Subject: Driverless pallet stackers for the public hospital stores

We buy for the state's hospital stores. Night staff are hard to find, so we want a driverless pallet stacker for our narrow aisles. We plan a framework tender for 300 trucks a year, ranked on price, with a ceiling of 25,000 euros each.

A truck carries 1,400 kg at a load centre of 600 mm. Our pallets are three-runner, 1,000 x 1,200 mm, to EN 13698-2, entered on the 1,200 mm side. There are 100 mm clear under the cross boards, the middle runner is 145 mm wide, and the last board begins 855 mm in. Pallets go onto shelves 1,050 mm high, above open floor. A full lift may take 15 s.

The aisles are 2.6 m wide, and the truck must turn in them with a pallet and 200 mm to spare. It should run at 1 m/s laden on the level, climb a short 5% ramp laden, and cross dips and ridges of 8 mm. It works indoors in the dry and finds its way without floor wires or reflectors.

Empty trucks travel in a goods lift that leaves them 1,900 x 950 x 2,200 mm (length, width, height) and 900 kg.

We need six hours per charge at 24 V. Our docks have two contacts, one above the other, 192 and 262 mm above the floor. Our standard 20-inch display has a VESA 100 mount.

The aisles are fenced and the gates locked while trucks run, but trained staff go in to clear faults. ISO 3691-4 applies. The truck must stop when it touches someone, and a stop control must be in reach from either side.

The builder will be a steel fabricator. It can pay for a few small injection moulds, but none the size of a body cover, and it has no boring mill that takes a whole welded frame.

The designer's answer:

**1,400 kg on a truck of 900 kg**

The load centre decides the layout. In 1,900 mm, with forks of at least 900 mm, about 1,000 mm remains behind the heel. A counterbalanced truck with its front axle 100 mm behind the heel would need 1,400 x 0.70 / 0.90 = 1,089 kg, even with all its mass at the far end. The goods lift allows 900 kg, so wheels must stand under the load.

Straddle legs outside a 1,200 mm pallet would make the truck wider than the pallet, and the limit is 950 mm. The legs therefore run inside the pallet, under the forks. The load's centre then lies 15 mm from the load wheels' pivots, which are 615 mm from the heel.

**Forks, legs and wheels in 100 mm**

The lowered forks are 88 mm high. Each is an inverted channel, 180 mm wide, with an 8 mm top and 20 mm sides. It drops over its leg with 5 mm to spare at the wheel cheeks. The forks are 570 mm over both, which leaves 32 mm to the middle runner. The heel's side plates stop the pallet 8 mm from the heel, so the 960 mm forks reach 97 mm under the last board.

If each fork takes half the load, the heel sees 700 x 9.81 x 0.6 = 4.1 kN m. That gives about 106 MPa at the sides' lower edge, in S355.

The legs are solid 100 x 50 mm bar. The load wheels carry 15.6 kN, and a skid adds about 2.6 kN, so each leg takes 9.1 kN. At the sill, 665 mm away, that is 6.1 kN m, or 145 MPa. Four 85 mm polyurethane rollers share the load in tandem pairs, on rockers that swing 5.2 degrees each way.

**One mast stage, one ram**

A shelf at 1,050 mm needs the fork tops at 1,150 mm. A 1,200 mm lift brings them to 1,288 mm, so a single stage is enough. A ram of full stroke cannot fit under the lowered carriage. One ram of 600 mm stroke with two leaf chains over sheaves moves the carriage twice as far.

With a carriage of about 125 kg, the ram needs 1,525 x 9.81 x 2 = 29.9 kN. On a 55 mm bore that is 12.6 MPa, under a relief setting of 16 MPa. At 90 mm/s a full lift takes 13.3 s.

The chains pull 660 mm from the load's centre. This gives 9.1 kN m, which the rollers take over 455 mm: 10 kN on each of four 30 kN rollers. The two channel columns see about 70 MPa. Shut seat valves hold the load, and a burst valve guards the hose.

**A driven wheel that stays on the floor**

One steered drive wheel sits between two casters. Two driven wheels would need a second motor and gearbox, against the price. A rigidly mounted wheel would hang free over an 8 mm dip, so this one slides on four guide posts, 15 mm down and 10 mm up. Four springs (4 x 10.6 N/mm x 58 mm = 2.5 kN) and the unit's own weight press it down with 3.3 kN, which grips to about 2.0 kN.

- **Traction.** With 2% rolling resistance the laden ramp asks 2,250 x 9.81 x 0.07 = 1.5 kN, or 178 N m at the 230 mm wheel. The drive gives 136 N m rated and 330 N m peak, so the ramp must stay short. In an 8 mm dip the springs lose 0.34 kN, and the wheel still grips to 1.8 kN.
- **Brake.** 6 N m x 30 / 0.115 m gives 1.6 kN, against 1.1 kN to hold the laden truck on the ramp.
- **Steering.** Turning the standing wheel takes about 0.6 x 3,300 x 0.075 / 4 = 37 N m. The servo gives 200 N m through a planetary gearhead and a toothed ring, on a four-point slewing bearing.

**Finding the way and stopping**

A navigation lidar stands on the mast head, about 1.9 m up, under a guard disc on four thin posts. Two small obstacle lidars watch the nose in place of dearer rated scanners. The fence doesn't make up for that, since staff go in to clear faults. The rated functions are the contact edge, four stop buttons, the lift switches and the speed limits. With the forks leading, or lifted more than 245 mm, the truck is held to 0.3 m/s.

**Plate, bar and a few small moulds**

At 300 a year a fabricator does best with laser-cut plate and sawn bar, welded together. With no boring mill for whole frames, the seats of guide posts, pivots and mast rollers are reamed in jigs after welding. The mast is a separate weldment, bolted between two cheeks.

The large white shell is vacuum formed, and the skirt is cut from sheet and bent hot. Only the small head covers and eye housings are injection moulded. Motors, gearboxes, slewing bearing, power pack, battery, casters and rollers are bought.

**Battery, dock and cables**

The battery holds 25.6 V x 200 Ah = 5.1 kWh, which lasts 6.4 h at 800 W. Brass plates centred 192 and 262 mm high meet the dock. A contactor keeps them dead until the truck has docked. The dry site allows an open fan and vents in the bulkhead.

The drive's leads lie in a loose turn over the motor, which opens and closes as it steers. The fork sensors' lead hangs in a loop behind the carriage. The pressure hose bends at 120 mm.

**Assembly and service**

The power pack goes in before the drive, which is lowered between the walls. The mast and ram follow, and the carriage slides in from above before the caps and lips close the mast. Battery, panels, skirt, screen and head come next, then the white shell and the hatch.

That shell comes off with the screen in place and opens the controllers, oil filler and front spring nuts; the rear ones lie under the power panel. With the truck jacked up, the drive wheel drops out of its well. Battery and power pack need the skirt off.

**Check against the brief**

- 1,400 kg at 600 mm: not fully shown. The sections above see at most 145 MPa, against a yield of 335 MPa for 50 mm S355, but the welds at heel and sill, and their fatigue, must still be worked out; a proof load is to be tested.
- Pallet: met, with 12 mm above the forks and 32 mm beside the runner.
- Shelf and lift time: met, 1,288 mm at the fork tops and 13.3 s.
- Aisle: met. The nose sweeps 1,384 mm and the pallet 717 mm about the load wheels' centre, 2,301 mm with the 200 mm spare.
- Goods lift: met in size, 1,687 x 855 x 1,980 mm. The mass, about 850 kg with the ballast, is an estimate only 50 kg under the limit; it must be added up again with the rated scanners and any larger battery or added ballast, and the first truck weighed.
- 1 m/s laden: met with the nose leading, since the drive reaches 1.2 m/s and rated torque gives 1.2 kN against 0.44 kN on the level. With the forks leading it is held to 0.3 m/s.
- Ramp: met for short climbs, above rated torque.
- Dips and ridges: met for the drive wheel, with 15 and 10 mm of travel. At the load wheels a difference of 8 mm asks 4.2 degrees of a rocker, and the truck's own tilt, up to 4 + 8 mm over 1,085, another 0.6. A swing of 4 degrees would end at 7.7 mm, so the rockers swing 5.2. From a standstill, a sharp 8 mm edge under half the load wheels' 15.6 kN asks 7.8 x tan 35.7° = 5.6 kN, beyond the drive wheel's grip. The controller must then back the truck off for a run with the load low or, with a roller caught in a gap, first set the pallet down; neither routine is in the model yet, and both are to be tested.
- Six hours: open. A new battery manages them at an average of 800 W, but that leaves only 6% of the charge. Aged to 80% of its capacity it would last 5.1 h, so a larger battery or a smaller draw must be found; ageing and the real duty are to be tested.
- Dock heights and VESA 100: met, with plates centred at 192 and 262 mm and screw holes 100 mm apart each way.
- Finding its way without wires or reflectors: to be tested, also with a tall load raised, which hides part of the lidar's view.
- Stop on contact: missed. The contact edge guards only the nose and the body's sides, and from 1 m/s the laden truck runs on for about 0.7 m. The forks have only unrated tip sensors. Rated scanners whose stop field outreaches the run-on, also down the ramp, must replace the nose's lidars. The fork tips and the carried pallet need rated detection too; its place and price are to be worked out.
- Stop controls in reach from either side: met, with a button 1,255 mm up and about 220 mm in from each side.
- ISO 3691-4: open until contact is solved, and then to be tested.
- Price: not costed. The single ram and drive wheel, plate work and few moulds serve it; rated scanners raise it.

Weak spots:

- The obstacle lidars have no safety rating, which a site needs where people walk among running trucks, as staff do here. Their brackets take no larger scanner; in the same place it would stand out past the contact edge, so the skirt's corners must make room. A short wedge ahead of the nose's middle is left to the contact edge; the rated scanners' fields must cover it.
- The laden truck brakes at only 0.07 g, about 0.7 m from 1 m/s.
- In a skid with the load raised, the casters would keep only an estimated 0.1 kN without ballast. Six 50 mm steel plates, 48 kg in all, are therefore welded onto the deck's front left corner, across from the battery and 1,193 mm from the load wheels' pivots. They give back 48 x 9.81 x 1,193 / 1,085 = 0.5 kN and add 2% to the drag. With the forks lifted more than 245 mm, the traction controller also holds driving and braking to 1.6 kN, which leaves 0.1 + 0.5 + 2.6 x 0.4 / 2.0 = 1.1 kN. With the forks leading, rolling resistance brakes too and takes 2.6 x 0.44 / 2.0 = 0.6 kN, even when the brake alone stops the truck, so 0.5 kN stays. The controller's limit has no safety rating. Without it a skid with the forks leading would leave 0.1 + 0.5 - 0.6 = 0 kN, so the limit must be given a rating, or the casters more load.
- The load wheels' track is only 390 mm, so sideways stability with a raised load is to be tested. If it fails, the forks and legs must stand further apart.
- The forks are too short for an 800 x 1,200 mm pallet taken lengthwise.

Open points, none of them in the model yet:

- Holding up release: rated detection, the weld sums, the controller's two routines for edges and gaps, the battery's size, the traction limit's rating, the truck's mass, the costing and all tests named above but the battery's ageing.
- Can follow: the battery's ageing.

design.py (build123d, millimetres) builds the pieces and their assembly, and ends with product, the parts list, where each made piece names the folder of its shop programs. Its other words: bodies: what moves as one, the first standing still; joins: how the copies of a body hold; joints: a tree, each at 0 in the pose drawn; stops: copies that meet at the end of a range; couples: gears, screws, belts and cables; rolls: how it runs on the floor; springs: their two ends; cables: drawn only; order: each copy with the way it comes from, and how far; show: about six seconds of the product at work; along: threaded on before the wire is fixed; carries: the load of its use; yearly: how many are made in a year; spec: the ratings, loads, sizes and flows of such a product; drives: what moves each axis; tools: tool points with their payload. Part 1 of 5:

FILE: design.py
"""Driverless 1.4 t pallet stacker. x across, y toward the fork tips, z up; the origin is on the floor under the fork heel."""
import math
from functools import cache

from build123d import *


def sin(degrees):
    return math.sin(math.radians(degrees))


def cos(degrees):
    return math.cos(math.radians(degrees))


def tan(degrees):
    return math.tan(math.radians(degrees))


def pair(x, y):
    return [(-x, y), (x, y)]


def grid(half_x, half_y, x=0, y=0):
    return [(x + i * half_x, y + j * half_y) for j in (-1, 1) for i in (-1, 1)]


def circle(radius, count, start=0):
    return [(radius * cos(start + k * 360 / count), radius * sin(start + k * 360 / count)) for k in range(count)]


def moved(points, x, y):
    return [(px + x, py + y) for px, py in points]


SIDES = (-1, 1)
PITCH = {3: 0.5, 4: 0.7, 5: 0.8, 6: 1, 8: 1.25, 10: 1.5, 12: 1.75, 16: 2}  # ISO 261 coarse
CLEAR = {3: 3.4, 4: 4.5, 5: 5.5, 6: 6.6, 8: 9, 10: 11, 12: 13.5, 16: 17.5}  # ISO 273 medium
edge_break = 0.3  # milled on the cut edges of large plates that a hand meets; small plates are tumbled

# ---- Covers
body_half, body_front, body_rear, body_top = 389, -700, -220, 912
skirt_low, waist, shoulder = 125, 323, 783
corner_r, top_round, brow_r, cheek_r = 130, 70, 115, 60
front_lean, side_lean = 4.5, 1.3
seam_gap = 2
shell_wall, skirt_t, face_t, cover_lap, face_lap = 3.5, 3, 4, 14, 20
seam_line = [(-150, shoulder), (-482, shoulder, 105), (-562, waist, 110), (-760, waist)]
panel_line = [(-150, 566), (-254, 562, 26), (-304, 272, 300), (-440, 168, 400), (-566, 114)]
window_half, window_low, window_r, window_rear, window_rear_r = 229, 463, 110, -304, 12
strip_w, strip_t, strip_top, strip_play, glow_d = 13, 5, 583, 1, 6
eye_x, eye_z, eye_w, eye_h, eye_r, eye_deep, eye_rim = 98, 689, 130, 53, 8, 14, 7
eye_wall, eye_board, eye_window, eye_holes, eye_port, board_t = 2.5, (118, 42), (92, 36), pair(52, 0), (0, -14), 1.6
tray_half, tray_front, tray_rear, tray_r, tray_lap = 205, -495, -348, 95, 10
tray_top, tray_wall, tray_draft, control_hole = 903, 2.7, 8, 22.5  # IEC 60947-5-1 mounting hole
console = [(x, -452) for x in (-70, 0, 70)]  # key switch, stop button and reset button
grille_at, grille_rings, grille_slot, grille_eye = (-310, 683), (14, 24, 34), 4, 10
grille_arcs = ((90, 84), (270, 84), (0, 40), (180, 40))  # middle and span of each slot
hatch_box, hatch_inset = (-405, -224, 572, 778), 13
hatch_opening, hatch_tab, hatch_nut_hole, hatch_nut_h, hatch_magnet = (-393, -256, 650, 748), (-212, 600, 640), 10, 4.7, (5.5, 10, 5)
block_w, block_z, shell_block_z, roof_block_x, pad_t = 25, (230, 700), 812, 240, 8
chin_screws, seam_screws, skirt_screw_x, skirt_screw_y = pair(120, 335), [(-549, 470), (-516, 660)], 200, -400
skirt_post_at, skirt_post_d, skirt_post_l = pair(384.5, -480), 8, 40
pegs, peg_d, peg_l, peg_bar = pair(80, 335), 4, 18, (270, 45, 12)
tab_box, tab_step, pillar_lengths = (-10, 40, 10), 17, (25, 14)
contact_box, contact_screws = (60, 18, 12), pair(22, 0)
foot_notch = (85, -284)  # lets the shell slide off under the screen
charge_z, charge_base, charge_plate, charge_sink = (192, 262), (170, 62, 14), (140, 42, 6), 4
charge_screws, charge_studs, stud_hole, charge_proud, charge_gap = grid(77, 23), pair(60, 0), 24, 3, 1
charge_post_d, charge_spigot, charge_post_l, charge_stud_l = 16, 12, 22, 14
scanner_angle, scanner_reach, scanner_d, scanner_base, scanner_h = 40, 156, 40, 20, 45  # clear of the skirt, each sees 70 degrees across the nose
bracket_t, bracket_l, scanner_screws, bracket_screws = 15, 42, pair(10, 0), pair(10, 30)

# ---- Chassis
base_z, base_t, base_half, base_front, base_r = 78, 20, 395.5, -695, 70
rail_t, rail_h, bumper_w, bumper_h, bumper_z, bumper_end = 4, 26, 28, 28, 69, -200
rail_screw_x, rail_screw_y = (-200, 0, 200), (-270, -520)
plinth_half, plinth_front, plinth_r, plinth_t = 368, -672, 135, 6
deck_z, deck_t = 150, 20
bulkhead_t, bulkhead_low, bulkhead_step = 12, 25, 600
wall_x, wall_t, wall_top, wall_foot, wall_knee, wall_nose = 176, 15, 640, -630, 300, -565
nose_half, nose_t, nose_z = 110, 12, (130, 307)
ballast_t, ballast_count, ballast_x, ballast_rear, ballast_notch, ballast_bevel = 50, 6, -200, -512, (-222, -616), 5  # ends below the oil filler; the notch clears the left scanner's lead
leg_w, leg_h, leg_z, leg_end = 100, 50, 25, 500
sill_t, sill_rear, sill_notch, leg_tie_w, leg_pad_t = 20, -50, -68, 100, 25
sill_bevel, bevel_run_out = 8, 9.5  # a 45 degree weld groove along each cheek, and the radius in which it ends
cheek_t, cheek_rear, cheek_z, cheek_shim = 12, -70, (52, 707), 1
floor_hole, floor_cable, lead_z, grommet_d = 22, (205, -632), 118, 14
low_cable, mast_cable, fork_cable, hose_at, port_hole = (-215, 215), (277, 715), (165, 850), (-230, 575), 30
fan_at, fan_w, fan_t, fan_screws, fan_wire, vent_d, vent_pitch = (-275, 745), 80, 25, 35.75, 1.6, 10, 17

# ---- Forks and carriage
fork_x, fork_l, fork_w, fork_h, fork_top, fork_t, fork_side_t = 195, 960, 180, 66, 88, 8, 20  # 570 over both; they enter a three-runner EN 13698-2 pallet on its 1200 side and carry all three cross boards
taper_y, taper_angle, taper_r, toe_y, toe_z, fork_nose_t = 800, 11, 180, 860, 52, 12
wheel_window, sensor_window, sensor_window_y = (92, 170), 40, 855
heel_t, heel_top, fork_root, conduit_d, conduit_wall, conduit_end = 40, 235, -32, 8, 1, 760
heel_cheek_t, heel_cheek_y, heel_cheek_top, heel_bevel = 25, (-46, 8), 258, (24, 34)
arm_x, arm_t, arm_front, arm_rear, arm_top, roller_shim = 230, 25, -145, -20, 650, 2
roller_z, roller_d, roller_w, roller_stub, roller_core = (150, 605), 70.1, 24, 35, 45
tie_z, tie_t, tie_front, tie_notch = 629, 20, -100, (110, -42)
anchor_z, anchor_t, anchor_half, anchor_front = 150, 25, 110, -78
sensor_z, sensor_l, pallet_sensor, junction_at, junction_box = 66, 50, (0, 105), (165, 210), (60, 44, 36)  # the pallet sensor faces the middle block or its cross board
lift = 1200

# ---- Load wheels and casters
wheel_y, wheel_d, wheel_w, wheel_pitch, hub_d = 615, 85, 70, 55, 70
rocker_t, rocker_half, rocker_h, rocker_r, rocker_gap, rocker_swing = 10, 104, 35, 5, 2, 5.22
axle_d, axle_end, bush_d, pivot_shim_t = 20, 16, 23, 2.8
load_bearing = (20, 47, 14)  # 6204
wheel_cheek_t, wheel_cheek_y, bridge_t, bridge_y, bridge_lap = 15, (380, 730), 6, (93, 115), 8
caster_x, caster_d, caster_w, caster_trail, caster_screws, caster_well = 270, 100, 50, 30, (52.5, 40), 170  # EN 12532 plate with 105 x 80 holes

# ---- Mast
mast_half, mast_y, column_w, column_d, mast_top = 310, -104.5, 50, 101, 1840
column_wall = 15  # leaves 71 for the rollers
top_t, top_front, top_rear, top_wing, cap_t = 25, -220, -26, 330, 22
lip_screws, lip_screw_z = (22, 39), top_t / 2
beam_half, beam_t, beam_h, beam_front, beam_holes, beam_hole_d = 296, 15, 90, -218, pair(256, 1787), 28
gusset_low, gusset_r = 1650, 150
cross_tie_w, mid_tie_h, mid_tie_z, foot_tie_h, foot_bolt_x = 50, 60, 665, 40, (-235, -120, 120, 235)
duct_x, duct_box, duct_z = 277, (30, 20, 1.5), (790, 1600)
boss_d, boss_h, top_pad, top_pad_t = 48, 12, (-300, -262, -205, -160), 8
switch_x, switch_box, switch_screws, switch_gap = 238, (40, 26, 12), pair(13, -5), 2.5
travel_lift, switch_pad = 245, (84, 25, 12)  # the highest lift at which the truck may run at full speed
stop_at, stop_box, stop_screws = (-87, 241), (50, 46, 24), [(0, -14), (0, 14)]

# ---- Ram, sheaves and chains
ram_y, ram_d, ram_bore, rod_d, stroke = -120, 70, 55, 40, lift // 2
ram_floor, piston_h, seal_h, seal_washer_t, gland_in, gland_out = 76, 64, 10, 6, 52, 20
ram_seam, seam_bevel, seam_land = 52, 30, 1  # a 60 degree groove, 30 below the lowest place of the seal
sheave_z, sheave_x, sheave_d, sheave_w, chain_r, chain_h, chain_w = 960, 60, 124, 36, 60, 12, 24
sheave_bearing = (30, 62, 23.8)  # 3206
crosshead_d, crosshead_h, crosshead_half, spigot_d = 68, 50, 36, 25
washer_d, washer_t, yoke_t, yoke_screw_x = 44, 8, 25, 44
keeper_t, keeper_w, keeper_gap = 4, 50, 3
pack_at, pack_block_z, pack_block_h, pack_screw_y = (-283, -420), 550, 50, 41
gauge_at, gauge_h, hose_y, elbow_r, elbow_drop, hose_bend = (70, 48), 50, -185, 25, 90, 120
wire_at, wire_box, wire_screws = (-165, -110), (70, 70, 70), pair(44, 0)

# ---- Drive and steering
drive_y, drive_d, drive_w, drive_well = -470, 230, 75, 310  # with the truck jacked up, the wheel comes off its hub and drops out of the well
float_z, float_t, float_half, float_y, droop, bump = 342, 25, 170, (-170, 215), 15, 10
post_at, guide_d, guide_play, post_shank, post_top = grid(135, 130), 30, 0.15, 25, 580
sleeve_d, sleeve_seat, sleeve_top, sleeve_flange, guide_bush_d, bush_l = 40, 46, 471, 4, 34, 30
# 4 x 10.6 N/mm x 58 and the unit's weight put 3.3 kN of this end's 6.5 on the wheel, which grips to 2.0 kN. The casters keep 3.2 kN,
#   of which the brake takes 2.1 with the rated load at full height, and a skid 2.6
spring_d, spring_wire, spring_coils, spring_fitted, spring_free, spring_cap_t = 56, 6, 10, 115, 173, 8
module, ring_teeth, pinion_teeth, backlash, gear_z, gear_w, ring_bore = 2.5, 110, 20, 0.15, 290, 25, 180
slew_z, slew_h, slew_race, slew_r, inner_bolts, outer_bolts = 315, 25, 116, 140, circle(101, 8, 22.5), circle(129, 8, 22.5)
slew_pilot, slew_play, motor_pilot, pilot_h, lifting_eyes = 230, 0.16, 110, 3, pair(85, -150)
dog_t, dog_screws, dog_reach, stop_r, stop_angle, stop_pin_d = 10, pair(18, -123), 160, 153, 100, 20
gearhead_ratio, gearhead_h, gearhead_nose, gearhead_shaft, gearhead_screws, servo_screws = 40, 105, 60, 22, grid(34, 34), grid(24.75, 24.75)
key_w, key_l = 6, 32  # DIN 6885
helical_ratio, bevel_ratio, lay_x, helical_z = 4, 7.5, 78, (248, 268)
motor_z, motor_top, motor_d, motor_screws = 295, 490, 150, circle(83, 4, 45)
brake_h, brake_screws, encoder_h, encoder_screws, wheel_bolts = 45, circle(54, 3, 90), 28, pair(34, 0), circle(40, 5, 90)

# ---- Battery and controls
battery_at, battery_box, battery_wall, cell_box = (280, -426), (170, 328, 420), 4, (158, 72, 180)
battery_poles, clamp_y, clamp_leg, clamp_t, clamp_l, clamp_screw_y = [(-40, -105), (30, -105)], -370, 40, 4, 140, 50
panel_t, panel_box, panel_screw_y, drive_port = 8, (-191, 345, -590, -240), (-265, -385, -545), 56
controller_at, controller_box, controller_screws = pair(112, -492), (150, 180, 12), grid(58, 82)
servo_drive_at, servo_drive_box = (-115, -355), (100, 64, 36)
radio_at, radio_box = (-110, -280), (80, 56, 22)
contactor_at, contactor_box = [(35, -360), (135, -360), (245, -432)], (56, 46, 70)  # two in the line, and one for charging
fuse_at, fuse_box = (277, -482), (90, 32, 26)
branch_at, branch_box = [(0, -316), (165, -316), (245, -385)], (50, 24, 22)
service_x, service_y, service_top, service_foot, service_screws = 345, (-398, -254), 752, 36, [(320, -380), (320, -272)]
isolator_at, isolator_box = (-357, 703), (60, 56, 44)
socket_at, socket_box, pendant_at = (-291, 686), (54, 26, 66), (-291, 730)
logic_t, logic_box, logic_screws = 8, (-215, 260, 690, 815), grid(227, 50, 22.5, 752.5)
computer_at, computer_box = (-110, 752), (140, 105, 52)
board_at, board_size, board_holes, standoff_h = (32, 752), (90, 90), grid(40, 40), 10
board_outputs = ("left eye", "right eye", "strip", "lamp", "speaker", "fan")
board_plugs = {"supply": (-29, -34), **{name: (10 * k - 19, -34) for k, name in enumerate(board_outputs)}, "CAN in": (-26, 35), "CAN out": (-13, 35), "index": (26, 35)}
relay_at, relay_box = (124.5, 752), (87, 90, 62)
relay_plugs = {name: (21 * (k % 4 - 1.5), 15 * (k // 4) - 37.5) for k, name in enumerate((
    "return", "second contactor", "first contactor", "key", "lower switch", "steering", "right scanner", "supply",
    "plate sense", "traction", "pump", "pilot", "charge contactor", "brake", "bumper", "pendant",
    "screen stops", "mast stop", "left scanner", "computer", "forks", "console stop", "reset", "upper switch"))}
converter_at, converter_box = (205, 752), (64, 90, 34)
ear, ear_t = 8, 4  # a unit's screws stand this far outside its case, on a flange this thick
shelf_leg, shelf_t, shelf_l, shelf_top, shelf_front, shelf_screws = 45, 6, 220, 871, -478, pair(80, 841)
nut_recess_d, nut_recess_deep = 38, 3.5  # under the console's controls, which clamp 1 to 6 of panel (IEC 60947-5-1)
hanger_z, hanger_t, hanger_screws, loop_r = 770, 4, pair(16, 800), 38

# ---- Screen and head
screen_half, screen_z, screen_back, screen_r, bezel_wall, bezel_draft = 279, (913, 1299), -292, 78, 3.35, 3  # the wall is what forming leaves of a 4 sheet
hood_z, hood_step, hood_angle, bezel_screws, bezel_pillar_l = 1210, 3, 30, pair(103, 1244), 45
display_size, display_z, display_case = (450, 244), 1094, (480, 275, 32)
vesa = grid(50, 50, 0, display_z)  # VESA 100
camera_z, camera_slot, camera_screws = 1267, (86, 35), pair(40, 0)
back_t, foot_half, foot_z, foot_rear, foot_screws, spacer_d = 5, 100, 921, -230, grid(70, 11, 0, -265), 12
bezel_blocks, bezel_block_w, screen_cable, screen_cable_z = pair(250, 940), 20, (0, -265), 975
screen_stops = pair(210, 1255)  # on the back, in sight and reach from both sides and from the forks
head_y, dome_half, dome_r, dome_top, dome_round, head_wall, head_plate_t = -218, (131, 113), 62, 1919, 50, 3, 6
band_z, band_round, band_seam, band_step = (1766, 1855), 10, 1790, 1
band_screws, head_screws, head_cable, head_port, mould_draft = pair(92, -55), pair(35, 40), (85, 30), 25, 1
band_well_d, band_gap, shut_off = 9, 0.5, 3
lidar_base, lidar_d, lidar_top, lidar_cap, lidar_screws = (100, 62), 70, 1969, (86, 10), grid(25, 25)
guard_d, guard_t, guard_z, guard_post_d, guard_posts = 168, 6, 1974, 8, grid(50, 50)
lamp_y, lamp_d, lamp_collar, lamp_h, lamp_screws = -270, 62, 16, 71, pair(22, 0)

# ---- Worked out
deck_top, base_top, leg_top = deck_z + deck_t, base_z + base_t, leg_z + leg_h
sill_top, bulkhead_front, nose_front = leg_top + sill_t, body_rear - bulkhead_t, body_front - charge_proud + charge_base[2]
column_front, column_rear, cheek_x = mast_y - column_d / 2, mast_y + column_d / 2, mast_half + cheek_shim
cross_tie_y, mid_tie_top = column_front - cross_tie_w / 2, mid_tie_z + mid_tie_h / 2
fork_low, fork_under = fork_top - fork_h, fork_top - fork_t
wheel_z, drive_z, float_top = wheel_d / 2, drive_d / 2, float_z + float_t
pinion_y = drive_y + module * (ring_teeth + pinion_teeth) / 2
post_z, spring_z = deck_top, float_top + sleeve_flange
wheel_cheek_top, conduit_x, conduit_z = leg_top - bridge_t, fork_x - fork_w / 2 + fork_side_t + conduit_d / 2, fork_under - conduit_d / 2
piston_z = sill_top + ram_floor + seal_washer_t
tube_z = (sill_top + ram_seam, piston_z + piston_h + stroke + gland_in)
rod_z = (piston_z + piston_h, sheave_z - crosshead_h / 2)
panel_top, battery_top, logic_face = wall_top + panel_t, deck_top + battery_box[2], bulkhead_front - logic_t
head_floor, screen_deep = mast_top + head_plate_t, back_t + bezel_pillar_l + bezel_wall
stop_pins = [(side * stop_r * sin(stop_angle), -stop_r * cos(stop_angle)) for side in SIDES]
column_taps = pair(column_d / 2 - 8.5, 8.5)


def front_y(z, inset=0):
    """The white shell's leaning front at a height, or a face parallel to it."""
    return body_front + (z - waist) * tan(front_lean) + inset / cos(front_lean)


def side_x(z):
    return body_half - (z - skirt_low) * tan(side_lean)


flat_half = side_x(waist) - corner_r
corner_at = (side_x(skirt_low) - corner_r, body_front + corner_r)
scanner_at = (corner_at[0] + scanner_reach * cos(scanner_angle), corner_at[1] - scanner_reach * sin(scanner_angle))
lead_angle = math.degrees(math.atan2(plinth_front + plinth_r - scanner_at[1], scanner_at[0] - plinth_half + plinth_r))

# ---------------------------------------------------------------- Features
STAND = (Align.CENTER, Align.CENTER, Align.MIN)
HANG = (Align.CENTER, Align.CENTER, Align.MAX)
CUT = Mode.SUBTRACT
FLIP = Rot(180, 0, 0)


def facing(point, way):
    return Location(Plane(point, z_dir=way))


def on(z, points):
    return [Pos(x, y, z) for x, y in points]


def under(z, points):
    return [Pos(x, y, z) * FLIP for x, y in points]


def across(y):
    """Places a plate drawn in (x, z); its thickness runs toward the nose."""
    return Location(Plane.XZ.offset(-y))


def along(x):
    """Places a plate drawn in (y, z); its thickness runs toward +x."""
    return Location(Plane.YZ.offset(x))


def within(frame, places):
    return [frame * place for place in places]


def mirrored(half):
    """An outline from its right half."""
    return [*half, *((-x, *rest) for x, *rest in reversed(half))]


def outline(corners):
    """A face through corners (x, y) or (x, y, radius)."""
    spans = []
    for before, here, after in zip([corners[-1], *corners], corners, [*corners[1:], corners[0]]):
        point = Vector(*here[:2])
        if len(here) == 2:
            spans.append([point])
            continue
        back, ahead = (Vector(*before[:2]) - point).normalized(), (Vector(*after[:2]) - point).normalized()
        half = back.get_angle(ahead) / 2
        reach = here[2] / tan(half)
        spans.append([point + back * reach, point + (back + ahead).normalized() * (here[2] / sin(half) - here[2]), point + ahead * reach])
    edges = []
    for span, following in zip(spans, [*spans[1:], spans[0]]):
        if len(span) == 3:
            edges.append(Edge.make_three_point_arc(*span))
        if (following[0] - span[-1]).length > 1e-5:
            edges.append(Edge.make_line(span[-1], following[0]))
    face = Face(Wire(edges))
    return face if face.normal_at().Z > 0 else -face


def panel(x0, x1, y0, y1, radius=0):
    return outline([(x, y, radius)[: 3 if radius else 2] for x, y in ((x0, y0), (x1, y0), (x1, y1), (x0, y1))])


def spun(profile):
    """The solid of a profile (r, z) about z."""
    return Solid.revolve(Plane.XZ * outline(profile), 360, Axis.Z)


def block(x0, x1, y0, y1, z0, z1, radius=0, mode=Mode.ADD):
    extrude(Pos(0, 0, z0) * panel(x0, x1, y0, y1, radius), z1 - z0, mode=mode)


def barrel(d, z0, z1, at=((0, 0),), mode=Mode.ADD):
    with Locations(*on(z0, at)):
        Cylinder(d / 2, z1 - z0, align=STAND, mode=mode)


def stub(places, d, length, mode=Mode.ADD):
    with Locations(*places):
        Cylinder(d / 2, length, align=STAND, mode=mode)


def bore(places, profile):
    with Locations(*places):
        add(spun(profile), mode=CUT)


def drill(places, d, depth, point=False):
    bore(places, [(0, 0), (0, -depth - point * 0.3 * d), (d / 2, -depth), (d / 2, 0)])


def tap(places, d, depth, pitch=None):
    """A blind thread; the core hole goes three pitches deeper."""
    pitch = pitch or PITCH[d]
    core, floor = round(d - pitch + 0.001, 1) / 2, depth + 3 * pitch
    bore(places, [(0, 0), (0, -floor - 0.6 * core), (core, -floor), (core, -depth), (d / 2, -depth), (d / 2, 0)])


def sink(places, d, depth):
    """A through hole for an ISO 10642 screw."""
    head, hole = 1.12 * d, CLEAR[d] / 2
    bore(places, [(0, 0), (0, -depth), (hole, -depth), (hole, hole - head), (head, 0)])


def ears(box):
    return pair(box[0] / 2 + ear, 0)


def ears_upright(box):
    return [(y, x) for x, y in pair(box[1] / 2 + ear, 0)]


def gear_face(teeth):
    """Involute spur teeth of 20 degrees, one of them on +x."""
    pitch_r = module * teeth / 2
    base, tip, root = pitch_r * cos(20), pitch_r + module, pitch_r - 1.25 * module
    involute = lambda r: math.sqrt(max(r * r / base**2 - 1, 0)) - math.acos(min(base / r, 1))
    half = lambda r: math.degrees((math.pi * module / 2 - backlash) / (2 * pitch_r) + involute(pitch_r) - involute(r))
    polar = lambda r, a: Vector(r * cos(a), r * sin(a))
    start, edges = max(base, root), []
    radii = (start, (start + tip) / 2, tip)
    for middle in (k * 360 / teeth for k in range(teeth)):
        for way in SIDES:
            edges.append(Edge.make_three_point_arc(*(polar(r, middle + way * half(r)) for r in radii)))
            if start > root:
                edges.append(Edge.make_line(polar(root, middle + way * half(start)), polar(start, middle + way * half(start))))
        edges.append(Edge.make_three_point_arc(*(polar(tip, middle + way * half(tip)) for way in (-1, 0, 1))))
        edges.append(Edge.make_three_point_arc(*(polar(root, middle + a) for a in (half(start), 180 / teeth, 360 / teeth - half(start)))))
    face = Face(Wire.combine(edges)[0])
    return face if face.normal_at().Z > 0 else -face


def bent_strip(corners, thickness):
    """The section of a bent plate whose outer face runs through corners, with the metal on its left; a corner's third number is that face's radius."""
    points = [Vector(*c[:2]) for c in corners]
    lefts = [Vector(0, 0, 1).cross((b - a).normalized()) for a, b in zip(points, points[1:])]
    inner = []
    for corner, point, a, b in zip(corners, points, [lefts[0], *lefts], [*lefts, lefts[-1]]):
        spot = point + (a + b) * (thickness / (1 + a.dot(b)))
        inner.append((spot.X, spot.Y, *(r - math.copysign(thickness, a.cross(b).Z) for r in corner[2:])))
    return outline([*corners, *inner[::-1]])


# ---------------------------------------------------------------- Standard parts
HEADS = {3: (5.5, 2.5), 4: (7, 3), 5: (8.5, 4), 6: (10, 5), 8: (13, 6), 10: (16, 8), 12: (18, 10), 16: (24, 14)}  # ISO 4762 head and key
BUTTONS = {3: (5.7, 1.65), 4: (7.6, 2.2), 5: (9.5, 2.75), 6: (10.5, 3.3)}  # ISO 7380 head


@cache
def make_screw(standard, d, length):
    r, (head, key) = d / 2, HEADS[d]
    shank = [(0, -length), (r - 0.1 * d, -length), (r, 0.1 * d - length)]
    if standard == "ISO4762":
        top, crown = d, [(r, 0), (head / 2, 0), (head / 2, 0.9 * d), (head / 2 - 0.09 * d, d)]
    elif standard == "ISO10642":
        top, crown, key = 0, [(r, -0.62 * d), (1.12 * d, 0)], 0.62 * d
    elif standard == "ISO7380":
        (head, top), key = BUTTONS[d], 0.6 * d
        crown = [(r, 0), (head / 2, 0), (head / 2, 0.15 * top), (0.42 * head, 0.6 * top), (0.22 * head, top)]
    else:
        top, crown, key = 0, [(r, 0)], r
    with BuildPart() as screw:
        add(spun([*shank, *crown, (0, top)]))
        with BuildSketch(Plane.XY.offset(top)):
            RegularPolygon(key / 2, 6, major_radius=False)
        extrude(amount=-0.4 * d, mode=CUT)
    return screw.part


def make_nut(d, flats, height):
    with BuildPart() as nut:
        with BuildSketch():
            RegularPolygon(flats / 2, 6, major_radius=False)
            Circle(d / 2, mode=CUT)
        extrude(amount=height)
    return nut.part


def make_ring(inside, outside, height, z=0):
    """Washers, shims, bushes, spacers, inserts and seals."""
    with BuildPart() as ring:
        barrel(outside, z, z + height)
        barrel(inside, z, z + height, mode=CUT)
    return ring.part


def make_bearing_inner(inside, outside, width):
    return make_ring(inside, inside + 0.32 * (outside - inside), width)


def make_bearing_outer(inside, outside, width):
    race, r = inside / 2 + 0.16 * (outside - inside) + 0.3, outside / 2
    return make_turned([(race, 0), (r - 0.3, 0), (r, 0.3), (r, width - 0.3), (r - 0.3, width), (race, width)])


def make_pin(d, length):
    return make_turned([(0, 0), (0.4 * d, 0), (d / 2, d / 10), (d / 2, length - d / 10), (0.4 * d, length), (0, length)])


def make_turned(profile):
    with BuildPart() as piece:
        with BuildSketch(Plane.XZ):
            add(outline(profile))
        revolve(axis=Axis.Z)
    return piece.part


def make_cable_gland():
    with BuildPart() as gland:
        add(spun([(5.5, -8), (8, -8), (8, 5.5), (10.6, 5.5), (10.6, 19), (7.6, 25), (5.5, 25)]))
        add(make_nut(12, 19, 3.5))
    return gland.part


# ---------------------------------------------------------------- Chassis
casters = pair(caster_x, drive_y)
rail_screws = [*(((x, base_front), (0, -1, 0)) for x in rail_screw_x), *(((s * base_half, y), (s, 0, 0)) for s in SIDES for y in rail_screw_y)]
scanner_frames = [Pos(s * scanner_at[0], scanner_at[1]) * Rot(0, 0, s * (90 - scanner_angle)) for s in SIDES]
scanner_feet = [frame * place for frame in scanner_frames for place in under(0, bracket_screws)]
posts = moved(post_at, 0, drive_y)


def make_base_plate():
    with BuildPart() as plate:
        with BuildSketch():
            add(outline(mirrored([(base_half, base_front, base_r), (base_half, bulkhead_front)])))
            with Locations((0, drive_y)):
                Circle(drive_well / 2, mode=CUT)
            with Locations(*casters):
                Circle(caster_well / 2, mode=CUT)
        extrude(amount=base_t)
        drill(on(base_t, posts), post_shank, base_t)
        tap([facing((*point, base_t / 2), way) for point, way in rail_screws], 4, 10)
        drill(scanner_feet, CLEAR[4], base_t)
        drill(on(base_t, skirt_post_at), skirt_post_d, base_t)
    return plate.part


def behind_scanner(side, reach):
    """On the line from the middle of the plinth's corner to a scanner."""
    return side * (plinth_half - plinth_r + reach * cos(lead_angle)), plinth_front + plinth_r - reach * sin(lead_angle)


plinth_ports = [facing((floor_cable[0], plinth_front, lead_z), (0, -1, 0)),  # for the leads of the bumper and the scanners
                *(facing((*behind_scanner(s, plinth_r), lead_z), (s * cos(lead_angle), -sin(lead_angle), 0)) for s in SIDES)]


def make_plinth():
    with BuildPart() as band:
        corners = [(-plinth_half, bulkhead_front), (-plinth_half, plinth_front, plinth_r), (plinth_half, plinth_front, plinth_r), (plinth_half, bulkhead_front)]
        extrude(bent_strip(corners, plinth_t), deck_z - base_top)
        drill([Pos(0, 0, -base_top) * port * Pos(0, 0, 1) for port in plinth_ports], grommet_d, plinth_t + 2)
    return band.part


def make_grommet(hole, wall):
    r, back = hole / 2, -wall - 0.3
    return make_turned([(r - 3, back - 1.5), (r, back - 1.5), (r + 0.8, back), (r, back), (r, 0), (r + 1, 0), (r + 1, 1.5), (r - 3, 1.5)])


def side_frame(side, inset=0):
    """On a side's leaning face, to draw in (y, z); its own z runs toward +x."""
    return Pos(side * (side_x(skirt_low) - inset), 0, skirt_low) * Rot(0, -side * side_lean, 0) * along(0) * Pos(0, -skirt_low)


def out_of_side(side, inset, at):
    return side_frame(side, inset) * Pos(*at) * Rot(180 * (side < 0), 0, 0)


skirt_screw_z = deck_z + deck_t / 2
nose_pillars = [facing((x, plinth_front, skirt_screw_z), (0, -1, 0)) for x, _ in pair(skirt_screw_x, 0)]
side_pillars = [out_of_side(s, 2 * skirt_t, (skirt_screw_y, skirt_screw_z)) * Pos(0, 0, -pillar_lengths[1]) for s in SIDES]


def make_deck():
    with BuildPart() as plate:
        with BuildSketch():
            tongue = [(nose_half - 10, nose_front + nose_t), (nose_half - 10, plinth_front, 4)]
            add(outline(mirrored([*tongue, (plinth_half, plinth_front, plinth_r), (plinth_half, bulkhead_front)])))
            with Locations((0, drive_y)):
                Circle(drive_well / 2, mode=CUT)
            with Locations(*pair(*floor_cable)):
                Circle(floor_hole / 2, mode=CUT)
        extrude(amount=deck_t)
        drill(on(deck_t, posts), post_shank, deck_t)
        tap(within(Pos(0, 0, -deck_z), nose_pillars + side_pillars), 4, 10)
        drill(on(deck_t, [p for at in casters for p in grid(*caster_screws, *at)]), 10, deck_t)
    return plate.part


def make_ballast_plate():
    """Stacked in the nose's left corner, to keep the casters on the floor under a raised load. The weld lies in the bevel."""
    side, front = plinth_t - plinth_half, plinth_front + plinth_t
    with BuildPart() as plate:
        extrude(outline([(side, ballast_rear), (side, front, plinth_r - plinth_t), (ballast_notch[0], front), (*ballast_notch, 6), (ballast_x, ballast_notch[1]), (ballast_x, ballast_rear)]), ballast_t)
        chamfer(plate.edges().group_by(Axis.Z)[-1], ballast_bevel)
    return plate.part


def side_blocks(heights, inset):
    """Where the covers' blocks stand: against the bulkhead, on a side's inner face."""
    return [across(bulkhead_front) * Pos(s * (side_x(z) - inset - block_w / 2), z) * Rot(0, 0, s * side_lean) for z, inset in zip(heights, inset) for s in SIDES]


skirt_blocks = side_blocks(block_z, (2 * skirt_t, skirt_t))
shell_blocks = [*side_blocks([shell_block_z], [shell_wall]), *within(across(bulkhead_front), on(0, pair(roof_block_x, body_top - shell_wall - block_w / 2)))]
cover_screws = [(at.position.X, at.position.Z) for at in skirt_blocks + shell_blocks]


def make_bulkhead():
    eave, roof = body_top - top_round, body_top - shell_wall - 1.5
    lower, upper = 2 * skirt_t + 1.5, shell_wall + 1.5
    half = [(fork_x + leg_w / 2 + 10, bulkhead_low), (side_x(base_z) - lower, base_z), (side_x(bulkhead_step) - lower, bulkhead_step)]
    half += [(side_x(bulkhead_step + 20) - upper, bulkhead_step + 20), (side_x(eave) - upper, eave)]
    with BuildPart() as plate:
        with BuildSketch():
            add(outline(mirrored(half)))
            add(panel(-flat_half, flat_half, eave, roof))
            with Locations(*pair(flat_half, eave)):
                Ellipse(side_x(eave) - upper - flat_half - 0.5, roof - eave - 0.2)
            with Locations(low_cable, mast_cable, fork_cable, hose_at):
                Circle(port_hole / 2, mode=CUT)
            with Locations(*moved([(0, 0), *circle(vent_pitch, 6), *circle(2 * vent_pitch, 12, 0)], *fan_at)):
                Circle(vent_d / 2, mode=CUT)
        extrude(amount=bulkhead_t)
        drill(on(bulkhead_t, cover_screws), CLEAR[5], bulkhead_t)
        drill(on(bulkhead_t, grid(fan_screws, fan_screws, *fan_at)), 4, bulkhead_t)
        drill(on(bulkhead_t, logic_screws + moved(hanger_screws, fork_cable[0], 0)), 6, bulkhead_t)
        drill(on(bulkhead_t, shelf_screws), 8, bulkhead_t)
    return plate.part


pack_screws = moved(pair(pack_screw_y, 0), pack_at[1], pack_block_z + pack_block_h / 2)
clamp_screws = moved(pair(clamp_screw_y, 0), clamp_y, battery_top + 26)


def make_wall():
    with BuildPart() as plate:
        with BuildSketch():
            add(outline([(bulkhead_front, deck_top), (wall_foot, deck_top), (wall_foot, wall_knee, 60), (wall_nose, wall_top), (bulkhead_front, wall_top)]))
        extrude(amount=wall_t)
        sink(on(wall_t, pack_screws), 10, wall_t)
        drill(on(wall_t, clamp_screws), 8, wall_t)
        tap([facing((y, wall_top, wall_t / 2), (0, 1, 0)) for y in panel_screw_y], 6, 15)
    return plate.part


charge_holes = [p for z in charge_z for p in moved(charge_screws, 0, z)]
stud_holes = [p for z in charge_z for p in moved(charge_studs, 0, z)]


def make_nose_plate():
    """Carries the charging plates, which stay wired when the skirt comes off."""
    with BuildPart() as plate:
        with BuildSketch():
            add(panel(-nose_half, nose_half, *nose_z, 8))
            with Locations(*stud_holes):
                Circle(stud_hole / 2, mode=CUT)
        extrude(amount=nose_t)
        drill(on(nose_t, charge_holes), 4, nose_t)
    return plate.part


peg_bar_low = nose_z[1] + 1.8  # it leans with the shell and stands with its rear edge on the nose plate


def make_peg_bar():
    """The white shell slides onto its two pegs and is screwed to it."""
    w, h, t = peg_bar
    with BuildPart() as bar:
        block(-w / 2, w / 2, peg_bar_low, peg_bar_low + h, -t, 0)
        drill(on(0, pegs), peg_d, t)
        drill(on(0, chin_screws), 4, t)
        tap([facing((x, peg_bar_low + h, -t / 2), (0, 1, 0)) for x, _ in contact_screws], 4, 10)
    return bar.part


def make_leg():
    with BuildPart() as bar:
        block(-leg_w / 2, leg_w / 2, 0, leg_end - body_rear, 0, leg_h)
    return bar.part


def make_leg_tie():
    with BuildPart() as bar:
        block(leg_w / 2 - fork_x, fork_x - leg_w / 2, -leg_tie_w / 2, leg_tie_w / 2, 0, leg_h)
        sink(under(0, [(0, 0)]), 10, leg_h)
    return bar.part


leg_pad_x = fork_x + leg_w / 2


def make_leg_pad():
    """Takes the mast's moment from a cheek into a leg."""
    with BuildPart() as bar:
        block(0, cheek_x - leg_pad_x, -leg_tie_w / 2, leg_tie_w / 2, -leg_pad_t, 0)
    return bar.part


foot_bolts = [(x, cross_tie_y) for x in foot_bolt_x]
bevel_x = cheek_x - sill_bevel + bevel_run_out


def sill_plate():
    with BuildPart() as plate:
        with BuildSketch():
            add(outline(mirrored([(cheek_x, body_rear), (cheek_x, sill_rear), (fork_x - leg_w / 2 - 4, sill_rear), (fork_x - leg_w / 2 - 4, sill_notch, 4)])))
            with Locations((0, ram_y)):
                Circle(15.2, mode=CUT)
        extrude(amount=sill_t)
        drill(on(sill_t, foot_bolts), 12, sill_t)
        drill(on(sill_t, moved(wire_screws, *wire_at)), 5, sill_t)
    return plate.part


def make_sill():
    """The mast stands where a fillet to the cheeks would lie, so these two seams lie in grooves."""
    with BuildPart() as sill:
        add(sill_plate())
        with BuildSketch(*under(sill_t, pair(bevel_x, body_rear))):
            SlotOverall(2 * (cheek_rear - body_rear), 2 * bevel_run_out, rotation=90)
        extrude(amount=sill_bevel + 1, taper=45, mode=CUT)
    return sill.part


def make_right_cheek():
    with BuildPart() as plate:
        with BuildSketch():
            add(outline([(body_rear, cheek_z[0]), (cheek_rear, cheek_z[0], 6), (cheek_rear, cheek_z[1], 6), (body_rear, cheek_z[1])]))
            with Locations((cross_tie_y, mid_tie_z)):
                Circle(CLEAR[16] / 2, mode=CUT)
        extrude(amount=cheek_t)
    return plate.part


stop_lead = (cross_tie_y, stop_at[1] - stop_box[1] / 2 - 13)


def make_left_cheek():
    """The left cheek, which carries the stop button."""
    with BuildPart() as plate:
        add(make_right_cheek())
        drill(on(cheek_t, moved(stop_screws, *stop_at)), 4, cheek_t)
        drill(on(cheek_t, [stop_lead]), 12, cheek_t)
    return plate.part


def make_wheel_cheek():
    belly = [(wheel_y - 45, leg_z, 30), (wheel_y - 20, leg_z - 6, 30), (wheel_y + 20, leg_z - 6, 30), (wheel_y + 45, leg_z, 30)]
    with BuildPart() as plate:
        top = [(wheel_cheek_y[1], wheel_cheek_top - 14, 10), (wheel_cheek_y[1], wheel_cheek_top), (wheel_cheek_y[0], wheel_cheek_top)]
        extrude(outline([(wheel_cheek_y[0], leg_z), *belly, (wheel_cheek_y[1] - 40, leg_z, 20), *top]), wheel_cheek_t)
        drill(on(wheel_cheek_t, [(wheel_y, wheel_z)]), axle_d, wheel_cheek_t)
        drill([facing((wheel_y, wheel_cheek_top, wheel_cheek_t / 2), (0, 1, 0))], 6, wheel_cheek_top - wheel_z)
    return plate.part


def make_bridge():
    with BuildPart() as bar:
        block(-leg_w / 2 - bridge_lap, leg_w / 2 + bridge_lap, *bridge_y, 0, bridge_t)
    return bar.part


def make_bumper_rail():
    half, front, r = base_half + rail_t, base_front - rail_t, base_r + rail_t
    with BuildPart() as rail:
        extrude(bent_strip([(-half, bumper_end), (-half, front, r), (half, front, r), (half, bumper_end)], rail_t), rail_h)
        sink([facing((*point, rail_h - base_t / 2), way) * Pos(0, 0, rail_t) for point, way in rail_screws], 4, rail_t)
    return rail.part


def make_bumper():
    half, front, r = base_half + rail_t, base_front - rail_t, base_r + rail_t
    with BuildPart() as edge:
        with BuildLine() as path:
            FilletPolyline((-half, bumper_end), (-half, front), (half, front), (half, bumper_end), radius=r)
        with BuildSketch(Plane.XZ.offset(-bumper_end)):
            add(outline([(-half, 0), (-half, bumper_h), (-half - bumper_w, bumper_h, 12), (-half - bumper_w, 0, 12)]))
            with Locations((-half - bumper_w / 2, bumper_h / 2)):
                Circle(7, mode=CUT)
        sweep(path=path.wire())
    return edge.part


# ---------------------------------------------------------------- Load wheels and casters
rocker_x = wheel_w / 2 + rocker_gap
seat_r, shoulder_r = load_bearing[1] / 2 - 0.01, 20.5
hub_profile = [(shoulder_r, 14), (seat_r, 14), (seat_r, 0.5), (seat_r + 0.5, 0), (hub_d / 2, 0), (hub_d / 2, wheel_w), (seat_r + 0.5, wheel_w), (seat_r, wheel_w - 0.5), (seat_r, wheel_w - 14), (shoulder_r, wheel_w - 14)]


def shaft(steps):
    """The profile of a solid shaft that is the same at both ends, from one half's corners (r, z), the end first."""
    return [(0, -steps[0][1]), *((r, -z) for r, z in steps), *steps[::-1], (0, steps[0][1])]


axle_profile = shaft([(axle_end / 2 - 0.6, rocker_x + rocker_t), (axle_end / 2 + 0.02, rocker_x + rocker_t - 1), (axle_end / 2 + 0.02, rocker_x), (axle_d / 2 - 0.5, rocker_x), (axle_d / 2 + 0.005, rocker_x - 1)])
pivot_profile = shaft([(axle_d / 2 - 1, leg_w / 2 + wheel_cheek_t), (axle_d / 2 - 0.025, leg_w / 2 + wheel_cheek_t - 1.5)])


def make_load_hub():
    return make_turned(hub_profile)


def make_load_tyre():
    r = wheel_d / 2
    return make_turned([(hub_d / 2, 0), (r - 2, 0), (r, 3), (r, wheel_w - 3), (r - 2, wheel_w), (hub_d / 2, wheel_w)])


def make_load_axle():
    return make_turned(axle_profile)


def make_pivot_pin():
    return make_turned(pivot_profile)


def make_rocker_plate():
    with BuildPart() as plate:
        extrude(panel(-rocker_half, rocker_half, -rocker_h / 2, rocker_h / 2, rocker_r), rocker_t)
        drill(on(rocker_t, [(0, 0)]), bush_d, rocker_t)
        drill(on(rocker_t, pair(wheel_pitch, 0)), axle_end, rocker_t)
    return plate.part


def make_caster_plate():
    with BuildPart() as plate:
        block(-67.5, 67.5, -55, 55, deck_z - 10, deck_z, 14)
        barrel(62, deck_z - 24, deck_z - 10)
        drill(on(deck_z, grid(*caster_screws)), CLEAR[10], 10)
    return plate.part


def make_caster_fork():
    axle, side = (caster_trail, caster_d / 2), caster_w / 2 + 2
    with BuildPart() as fork:
        barrel(80, deck_z - 34, deck_z - 12)
        barrel(62.2, deck_z - 24, deck_z - 12, mode=CUT)
        for x in (-side - 5, side):
            extrude(along(x) * outline([(-23, deck_z - 33), (axle[0] - 16, axle[1] - 16, 14), (axle[0] + 20, axle[1] - 16, 14), (23, deck_z - 33)]), 5)
        stub([facing((-side - 10, *axle), (1, 0, 0))], 12, 2 * side + 20)
        stub([facing((s * (side + 5), *axle), (s, 0, 0)) for s in SIDES], 19, 6)
    return fork.part


def make_caster_core():
    half = caster_w / 2
    return make_turned([(6.05, -half - 1.8), (16, -half - 1.8), (16, -6), (34, -6), (34, -half), (40, -half), (40, half), (34, half), (34, 6), (16, 6), (16, half + 1.8), (6.05, half + 1.8)])


def make_caster_tread():
    return make_turned([(40, -caster_w / 2), (caster_d / 2, -caster_w / 2, 4), (caster_d / 2, caster_w / 2, 4), (40, caster_w / 2)])


# ---------------------------------------------------------------- Mast
def make_column():
    with BuildPart() as column:
        with BuildSketch():
            add(panel(-column_d / 2, column_d / 2, 0, column_w))
            add(panel(column_wall - column_d / 2, column_d / 2 - column_wall, column_wall, column_w), mode=CUT)
        extrude(amount=mast_top - sill_top)
        tap(on(mast_top - sill_top, column_taps), 8, 18)
        drill([facing((s * column_d / 2, y, mast_top - sill_top - lip_screw_z), (s, 0, 0)) for s in SIDES for y in lip_screws], 6, column_wall)
    return column.part


def make_mast_lip():
    """The top plate's rear edge, which comes off to let the carriage out."""
    with BuildPart() as lip:
        extrude(outline([(column_w, 0), (column_w, top_rear - column_rear, 8), (mast_half - top_wing, top_rear - column_rear, 8), (mast_half - top_wing, 0)]), top_t / 2, both=True)
        sink([facing((x, top_rear - column_rear, 0), (0, 1, 0)) for x in lip_screws], 6, top_rear - column_rear)
    return lip.part


def make_mast_cap():
    with BuildPart() as cap:
        extrude(panel(-column_d / 2 - 2, column_d / 2 + 2, -3, column_w, 5), cap_t)
        sink(on(cap_t, column_taps), 8, cap_t)
    return cap.part


# The lower switch sees an arm from the floor to the travel height and never above; the upper one finds an arm's top about 45 from the stroke's end.
lower_switch, upper_switch = pair(switch_x, arm_front - switch_gap - switch_box[1] / 2)
lower_switch_z = sill_top + travel_lift - switch_box[2] / 2


def make_switch_pad():
    w, l, t = switch_pad
    inner = lower_switch[0] + switch_box[0] / 2 + 2
    with BuildPart() as pad:
        extrude(outline([(inner - w, column_front), (inner - w, column_front - l, 6), (inner, column_front - l, 6), (inner, column_front)]), t)
        drill(on(t, moved(switch_screws, *lower_switch)), 4, t)
    return pad.part


def make_top_pad():
    with BuildPart() as pad:
        block(*top_pad, 0, top_pad_t, 5)
    return pad.part


def make_top_plate():
    inner = mast_half - column_w
    half = [(beam_half + 8, top_front, 6), (beam_half + 8, column_front - 22, 10), (top_wing, column_front - 18, 18), (top_wing, column_rear - 0.5)]
    half += [(mast_half + 1, column_rear - 0.5), (mast_half + 1, column_front), (inner, column_front)]
    with BuildPart() as plate:
        with BuildSketch():
            add(outline(mirrored(half)))
            with Locations((head_cable[0], head_y + head_cable[1])):
                Circle(head_port / 2, mode=CUT)
        extrude(amount=top_t)
        drill(on(top_t, moved(head_screws, 0, head_y)), CLEAR[6], top_t)
        tap(under(0, moved(switch_screws, *upper_switch)), 4, 10)
    return plate.part


def make_top_beam():
    with BuildPart() as plate:
        with BuildSketch():
            add(panel(-beam_half, beam_half, mast_top - top_t - beam_h, mast_top - top_t))
            with Locations(*beam_holes):
                Circle(beam_hole_d / 2, mode=CUT)
        extrude(amount=beam_t)
    return plate.part


def make_gusset():
    front, top = beam_front + beam_t, mast_top - top_t
    with BuildPart() as plate:
        with BuildSketch():
            with BuildLine():
                Polyline((column_front - 5, gusset_low), (column_front, gusset_low), (column_front, top), (front, top), (front, top - beam_h), (beam_front, top - beam_h), (beam_front, top - beam_h - 3))
                RadiusArc((beam_front, top - beam_h - 3), (column_front - 5, gusset_low), gusset_r)
            make_face()
        extrude(amount=beam_t, dir=(0, 0, 1))
    return plate.part


def make_mid_tie():
    with BuildPart() as bar:
        block(-mast_half, mast_half, -cross_tie_w / 2, cross_tie_w / 2, -mid_tie_h / 2, mid_tie_h / 2)
        drill(on(mid_tie_h / 2, pair(sheave_x, 0)), CLEAR[16], mid_tie_h)
        tap([facing((s * mast_half, 0, 0), (s, 0, 0)) for s in SIDES], 16, 30)
        tap([facing((s * yoke_screw_x, cross_tie_w / 2, 0), (0, 1, 0)) for s in SIDES], 8, 20)
    return bar.part


def make_foot_tie():
    with BuildPart() as bar:
        block(2 - mast_half, mast_half - 2, -cross_tie_w / 2, cross_tie_w / 2, 0, foot_tie_h)
        drill(on(foot_tie_h, [(x, 0) for x in foot_bolt_x]), CLEAR[12], foot_tie_h)
    return bar.part


def make_cable_duct():
    w, h, wall = duct_box
    with BuildPart() as tube:
        block(-w / 2, w / 2, -h / 2, h / 2, 0, duct_z[1] - duct_z[0], 2 * wall)
        block(wall - w / 2, w / 2 - wall, wall - h / 2, h / 2 - wall, 0, duct_z[1] - duct_z[0], wall, CUT)
    return tube.part


def sunk_disc(d, height, screw):
    head, hole = 1.12 * screw, CLEAR[screw] / 2
    return [(hole, 0), (d / 2, 0), (d / 2, height - 1), (d / 2 - 1, height), (head, height), (hole, height + hole - head)]


boss_profile = sunk_disc(boss_d, boss_h, 16)
washer_profile = sunk_disc(washer_d, washer_t, 10)
seal_washer_profile = sunk_disc(ram_bore - 2, seal_washer_t, 8)


def make_mast_boss():
    return make_turned(boss_profile)


def make_end_washer():
    return make_turned(washer_profile)


# ---------------------------------------------------------------- Carriage and forks
tip_half = fork_w / 2 - (fork_l - taper_y) * tan(taper_angle)


def make_fork_top():
    with BuildPart() as plate:
        with BuildSketch():
            add(outline(mirrored([(fork_w / 2, fork_root), (fork_w / 2, taper_y, taper_r), (tip_half, fork_l, 5)])))
            with Locations((0, wheel_y)):
                RectangleRounded(*wheel_window, 6, mode=CUT)
            with Locations((0, sensor_window_y)):
                RectangleRounded(sensor_window, sensor_window, 4, mode=CUT)
        extrude(amount=fork_t)
    return plate.part


side_end = fork_l - 4

def make_right_fork_side():
    end = (fork_w / 2 - (side_end - taper_y) * tan(taper_angle), side_end)
    with BuildPart() as bar:
        extrude(Pos(0, 0, fork_low) * bent_strip([(fork_w / 2, fork_root), (fork_w / 2, taper_y, taper_r), end], fork_side_t), fork_under - fork_low)
        toe = Plane((*end, 0), x_dir=(-sin(taper_angle), cos(taper_angle), 0), z_dir=(cos(taper_angle), sin(taper_angle), 0))
        extrude(toe * outline([(toe_y - side_end, fork_low), (0, fork_low), (0, toe_z)]), 2 * fork_side_t, both=True, mode=CUT)
    return bar.part


def make_left_fork_side():
    with BuildPart() as bar:
        add(make_right_fork_side())
        mirror(about=Plane.YZ, mode=Mode.REPLACE)
    return bar.part


nose_rear = side_end - 4


def make_fork_nose():
    half = fork_w / 2 - (nose_rear - taper_y) * tan(taper_angle) - fork_side_t / cos(taper_angle)
    with BuildPart() as plate:
        extrude(panel(-half, half, toe_z, fork_under), fork_nose_t)
        drill(on(fork_nose_t, [(0, sensor_z)]), 12, fork_nose_t)
    return plate.part


def make_fork_conduit():
    """Carries the tip sensor's lead past the leg, in the fork's inboard corner."""
    return make_ring(conduit_d - 2 * conduit_wall, conduit_d, conduit_end - fork_root)


def make_conduit_bush():
    r = conduit_d / 2 - conduit_wall + 0.05
    return make_turned([(2.1, -6), (r - 0.3, -6), (r, -5), (r, 0), (conduit_d / 2 - 0.1, 0), (conduit_d / 2 - 0.1, 1.5), (2.1, 1.5)])


junction_screws = moved(ears(junction_box), *junction_at)


def make_heel_plate():
    """Each fork is let in under it, between its web and a cheek, and welded at both faces: the two seams take the 4.1 kN m as a couple."""
    inner, outer = fork_x - fork_w / 2, fork_x + fork_w / 2
    with BuildPart() as plate:
        with BuildSketch():
            add(outline(mirrored([(inner, fork_low), (inner, fork_top), (outer, fork_top), (outer, heel_top)])))
            with Locations(*pair(inner, fork_top)):
                Circle(4, mode=CUT)  # clears the fork's corner
        extrude(amount=heel_t)
        drill(on(heel_t, [pallet_sensor]), 12, heel_t)
        tap(on(heel_t, junction_screws), 4, 10)
    return plate.part


def make_heel_cheek():
    front, rear = heel_cheek_y
    with BuildPart() as plate:
        extrude(outline([(front, fork_low, 3), (rear, fork_low, 3), (rear, heel_cheek_top - heel_bevel[1], 5), (rear - heel_bevel[0], heel_cheek_top, 5), (front, heel_cheek_top, 3)]), heel_cheek_t)
    return plate.part


def roller_y(z):
    """The load presses the upper rollers on the rear flanges and the lower ones on the front flanges."""
    return mast_y + (column_d / 2 - column_wall - roller_d / 2) * (1 if z == roller_z[1] else -1)


def make_carriage_arm():
    with BuildPart() as plate:
        extrude(outline([(-heel_t, sill_top), (-heel_t, heel_top), (arm_rear, heel_top), (arm_rear, arm_top, 12), (arm_front, arm_top, 12), (arm_front, sill_top, 12)]), arm_t)
        drill(on(arm_t, [(roller_y(z), z) for z in roller_z]), roller_stub, arm_t)
    return plate.part


wire_eye = (wire_at[0], wire_at[1] + 22)


def make_carriage_tie():
    with BuildPart() as plate:
        extrude(outline(mirrored([(arm_x, arm_rear - 5), (arm_x, tie_front), (tie_notch[0] + 15, tie_front, 10), (tie_notch[0], tie_notch[1] - 3, 15)])), tie_t)
        drill(on(tie_t, [wire_eye]), 6, tie_t)
    return plate.part


def make_anchor_plate():
    with BuildPart() as plate:
        notch = [(sheave_x - 17, anchor_front, 4), (sheave_x - 19, ram_y + chain_r - 2, 10)]
        extrude(outline(mirrored([(anchor_half, -heel_t), (anchor_half, anchor_front, 20), *notch])), anchor_t)
        drill(on(anchor_t, pair(sheave_x, ram_y + chain_r)), CLEAR[16], anchor_t)
    return plate.part


roller_start = 9  # from the stub's shoulder


def make_roller_stub():
    tip, r = mast_half - column_wall - arm_x - arm_t - roller_shim - 0.5, roller_stub / 2
    with BuildPart() as stub_axle:
        add(spun([(0, 0.5 - arm_t), (r - 1, 0.5 - arm_t), (r - 0.01, 1.5 - arm_t), (r - 0.01, 0), (26, 0), (26, roller_start - 0.2), (roller_core / 2, roller_start - 0.2),
                  (roller_core / 2, roller_start + roller_w + 0.2), (25, roller_start + roller_w + 0.2), (25, tip - 3.5), (9, tip), (0, tip)]))  # the side roller, whose crown leads it into the channel
        drill(under(0.5 - arm_t, [(0, 0)]), 10, 22)
    return stub_axle.part


def make_roller_ring():
    r, bore_r = roller_d / 2, roller_core / 2 + 0.05
    return make_turned([(bore_r, roller_start), (r, roller_start, 2), (r, roller_start + roller_w, 3), (bore_r, roller_start + roller_w)])


# ---------------------------------------------------------------- Ram, sheaves, chains and power pack
tube_l, rod_l, spigot_l = tube_z[1] - tube_z[0], rod_z[1] - rod_z[0], crosshead_h + keeper_t - 1
gland_thread, rod_thread, port_thread = (60, 2), (20, 1.5), (14, 1.5)
ram_port_z, ram_passage, vent_below, mouth_d, mouth_l = 22, 22, 57, 57.5, 62
port_x, port_flat, port_ring_t, rod_stud, ram_spigot = 2.5 - ram_d / 2, 28, 1.5, 24, 19
root_r = ram_bore / 2 + seam_land
bevel_h = (ram_d / 2 - root_r) * tan(seam_bevel)
ram_base_profile = [(0, -ram_spigot), (14, -ram_spigot), (15, 1 - ram_spigot), (15, 0), (ram_d / 2, 0), (ram_d / 2, ram_seam - bevel_h), (root_r, ram_seam),
                    (ram_bore / 2 - 0.05, ram_seam), (ram_bore / 2 - 0.05, ram_floor - 1), (ram_bore / 2 - 1.05, ram_floor), (0, ram_floor)]  # its long spigot centres the tube and backs the weld's root
tube_profile = [(ram_bore / 2, 0), (root_r, 0), (ram_d / 2, bevel_h), (ram_d / 2, tube_l), (30.5, tube_l), (30, tube_l - 0.5), (30, tube_l - 28), (28.9, tube_l - 28), (28.9, tube_l - 33),
                (mouth_d / 2, tube_l - 34), (mouth_d / 2, tube_l - mouth_l), (ram_bore / 2, tube_l - mouth_l - 6)]
piston_r, wear_r, wear_z = ram_bore / 2 - 0.3, ram_bore / 2 - 1.5, (30, 45)  # groove to ISO 10766
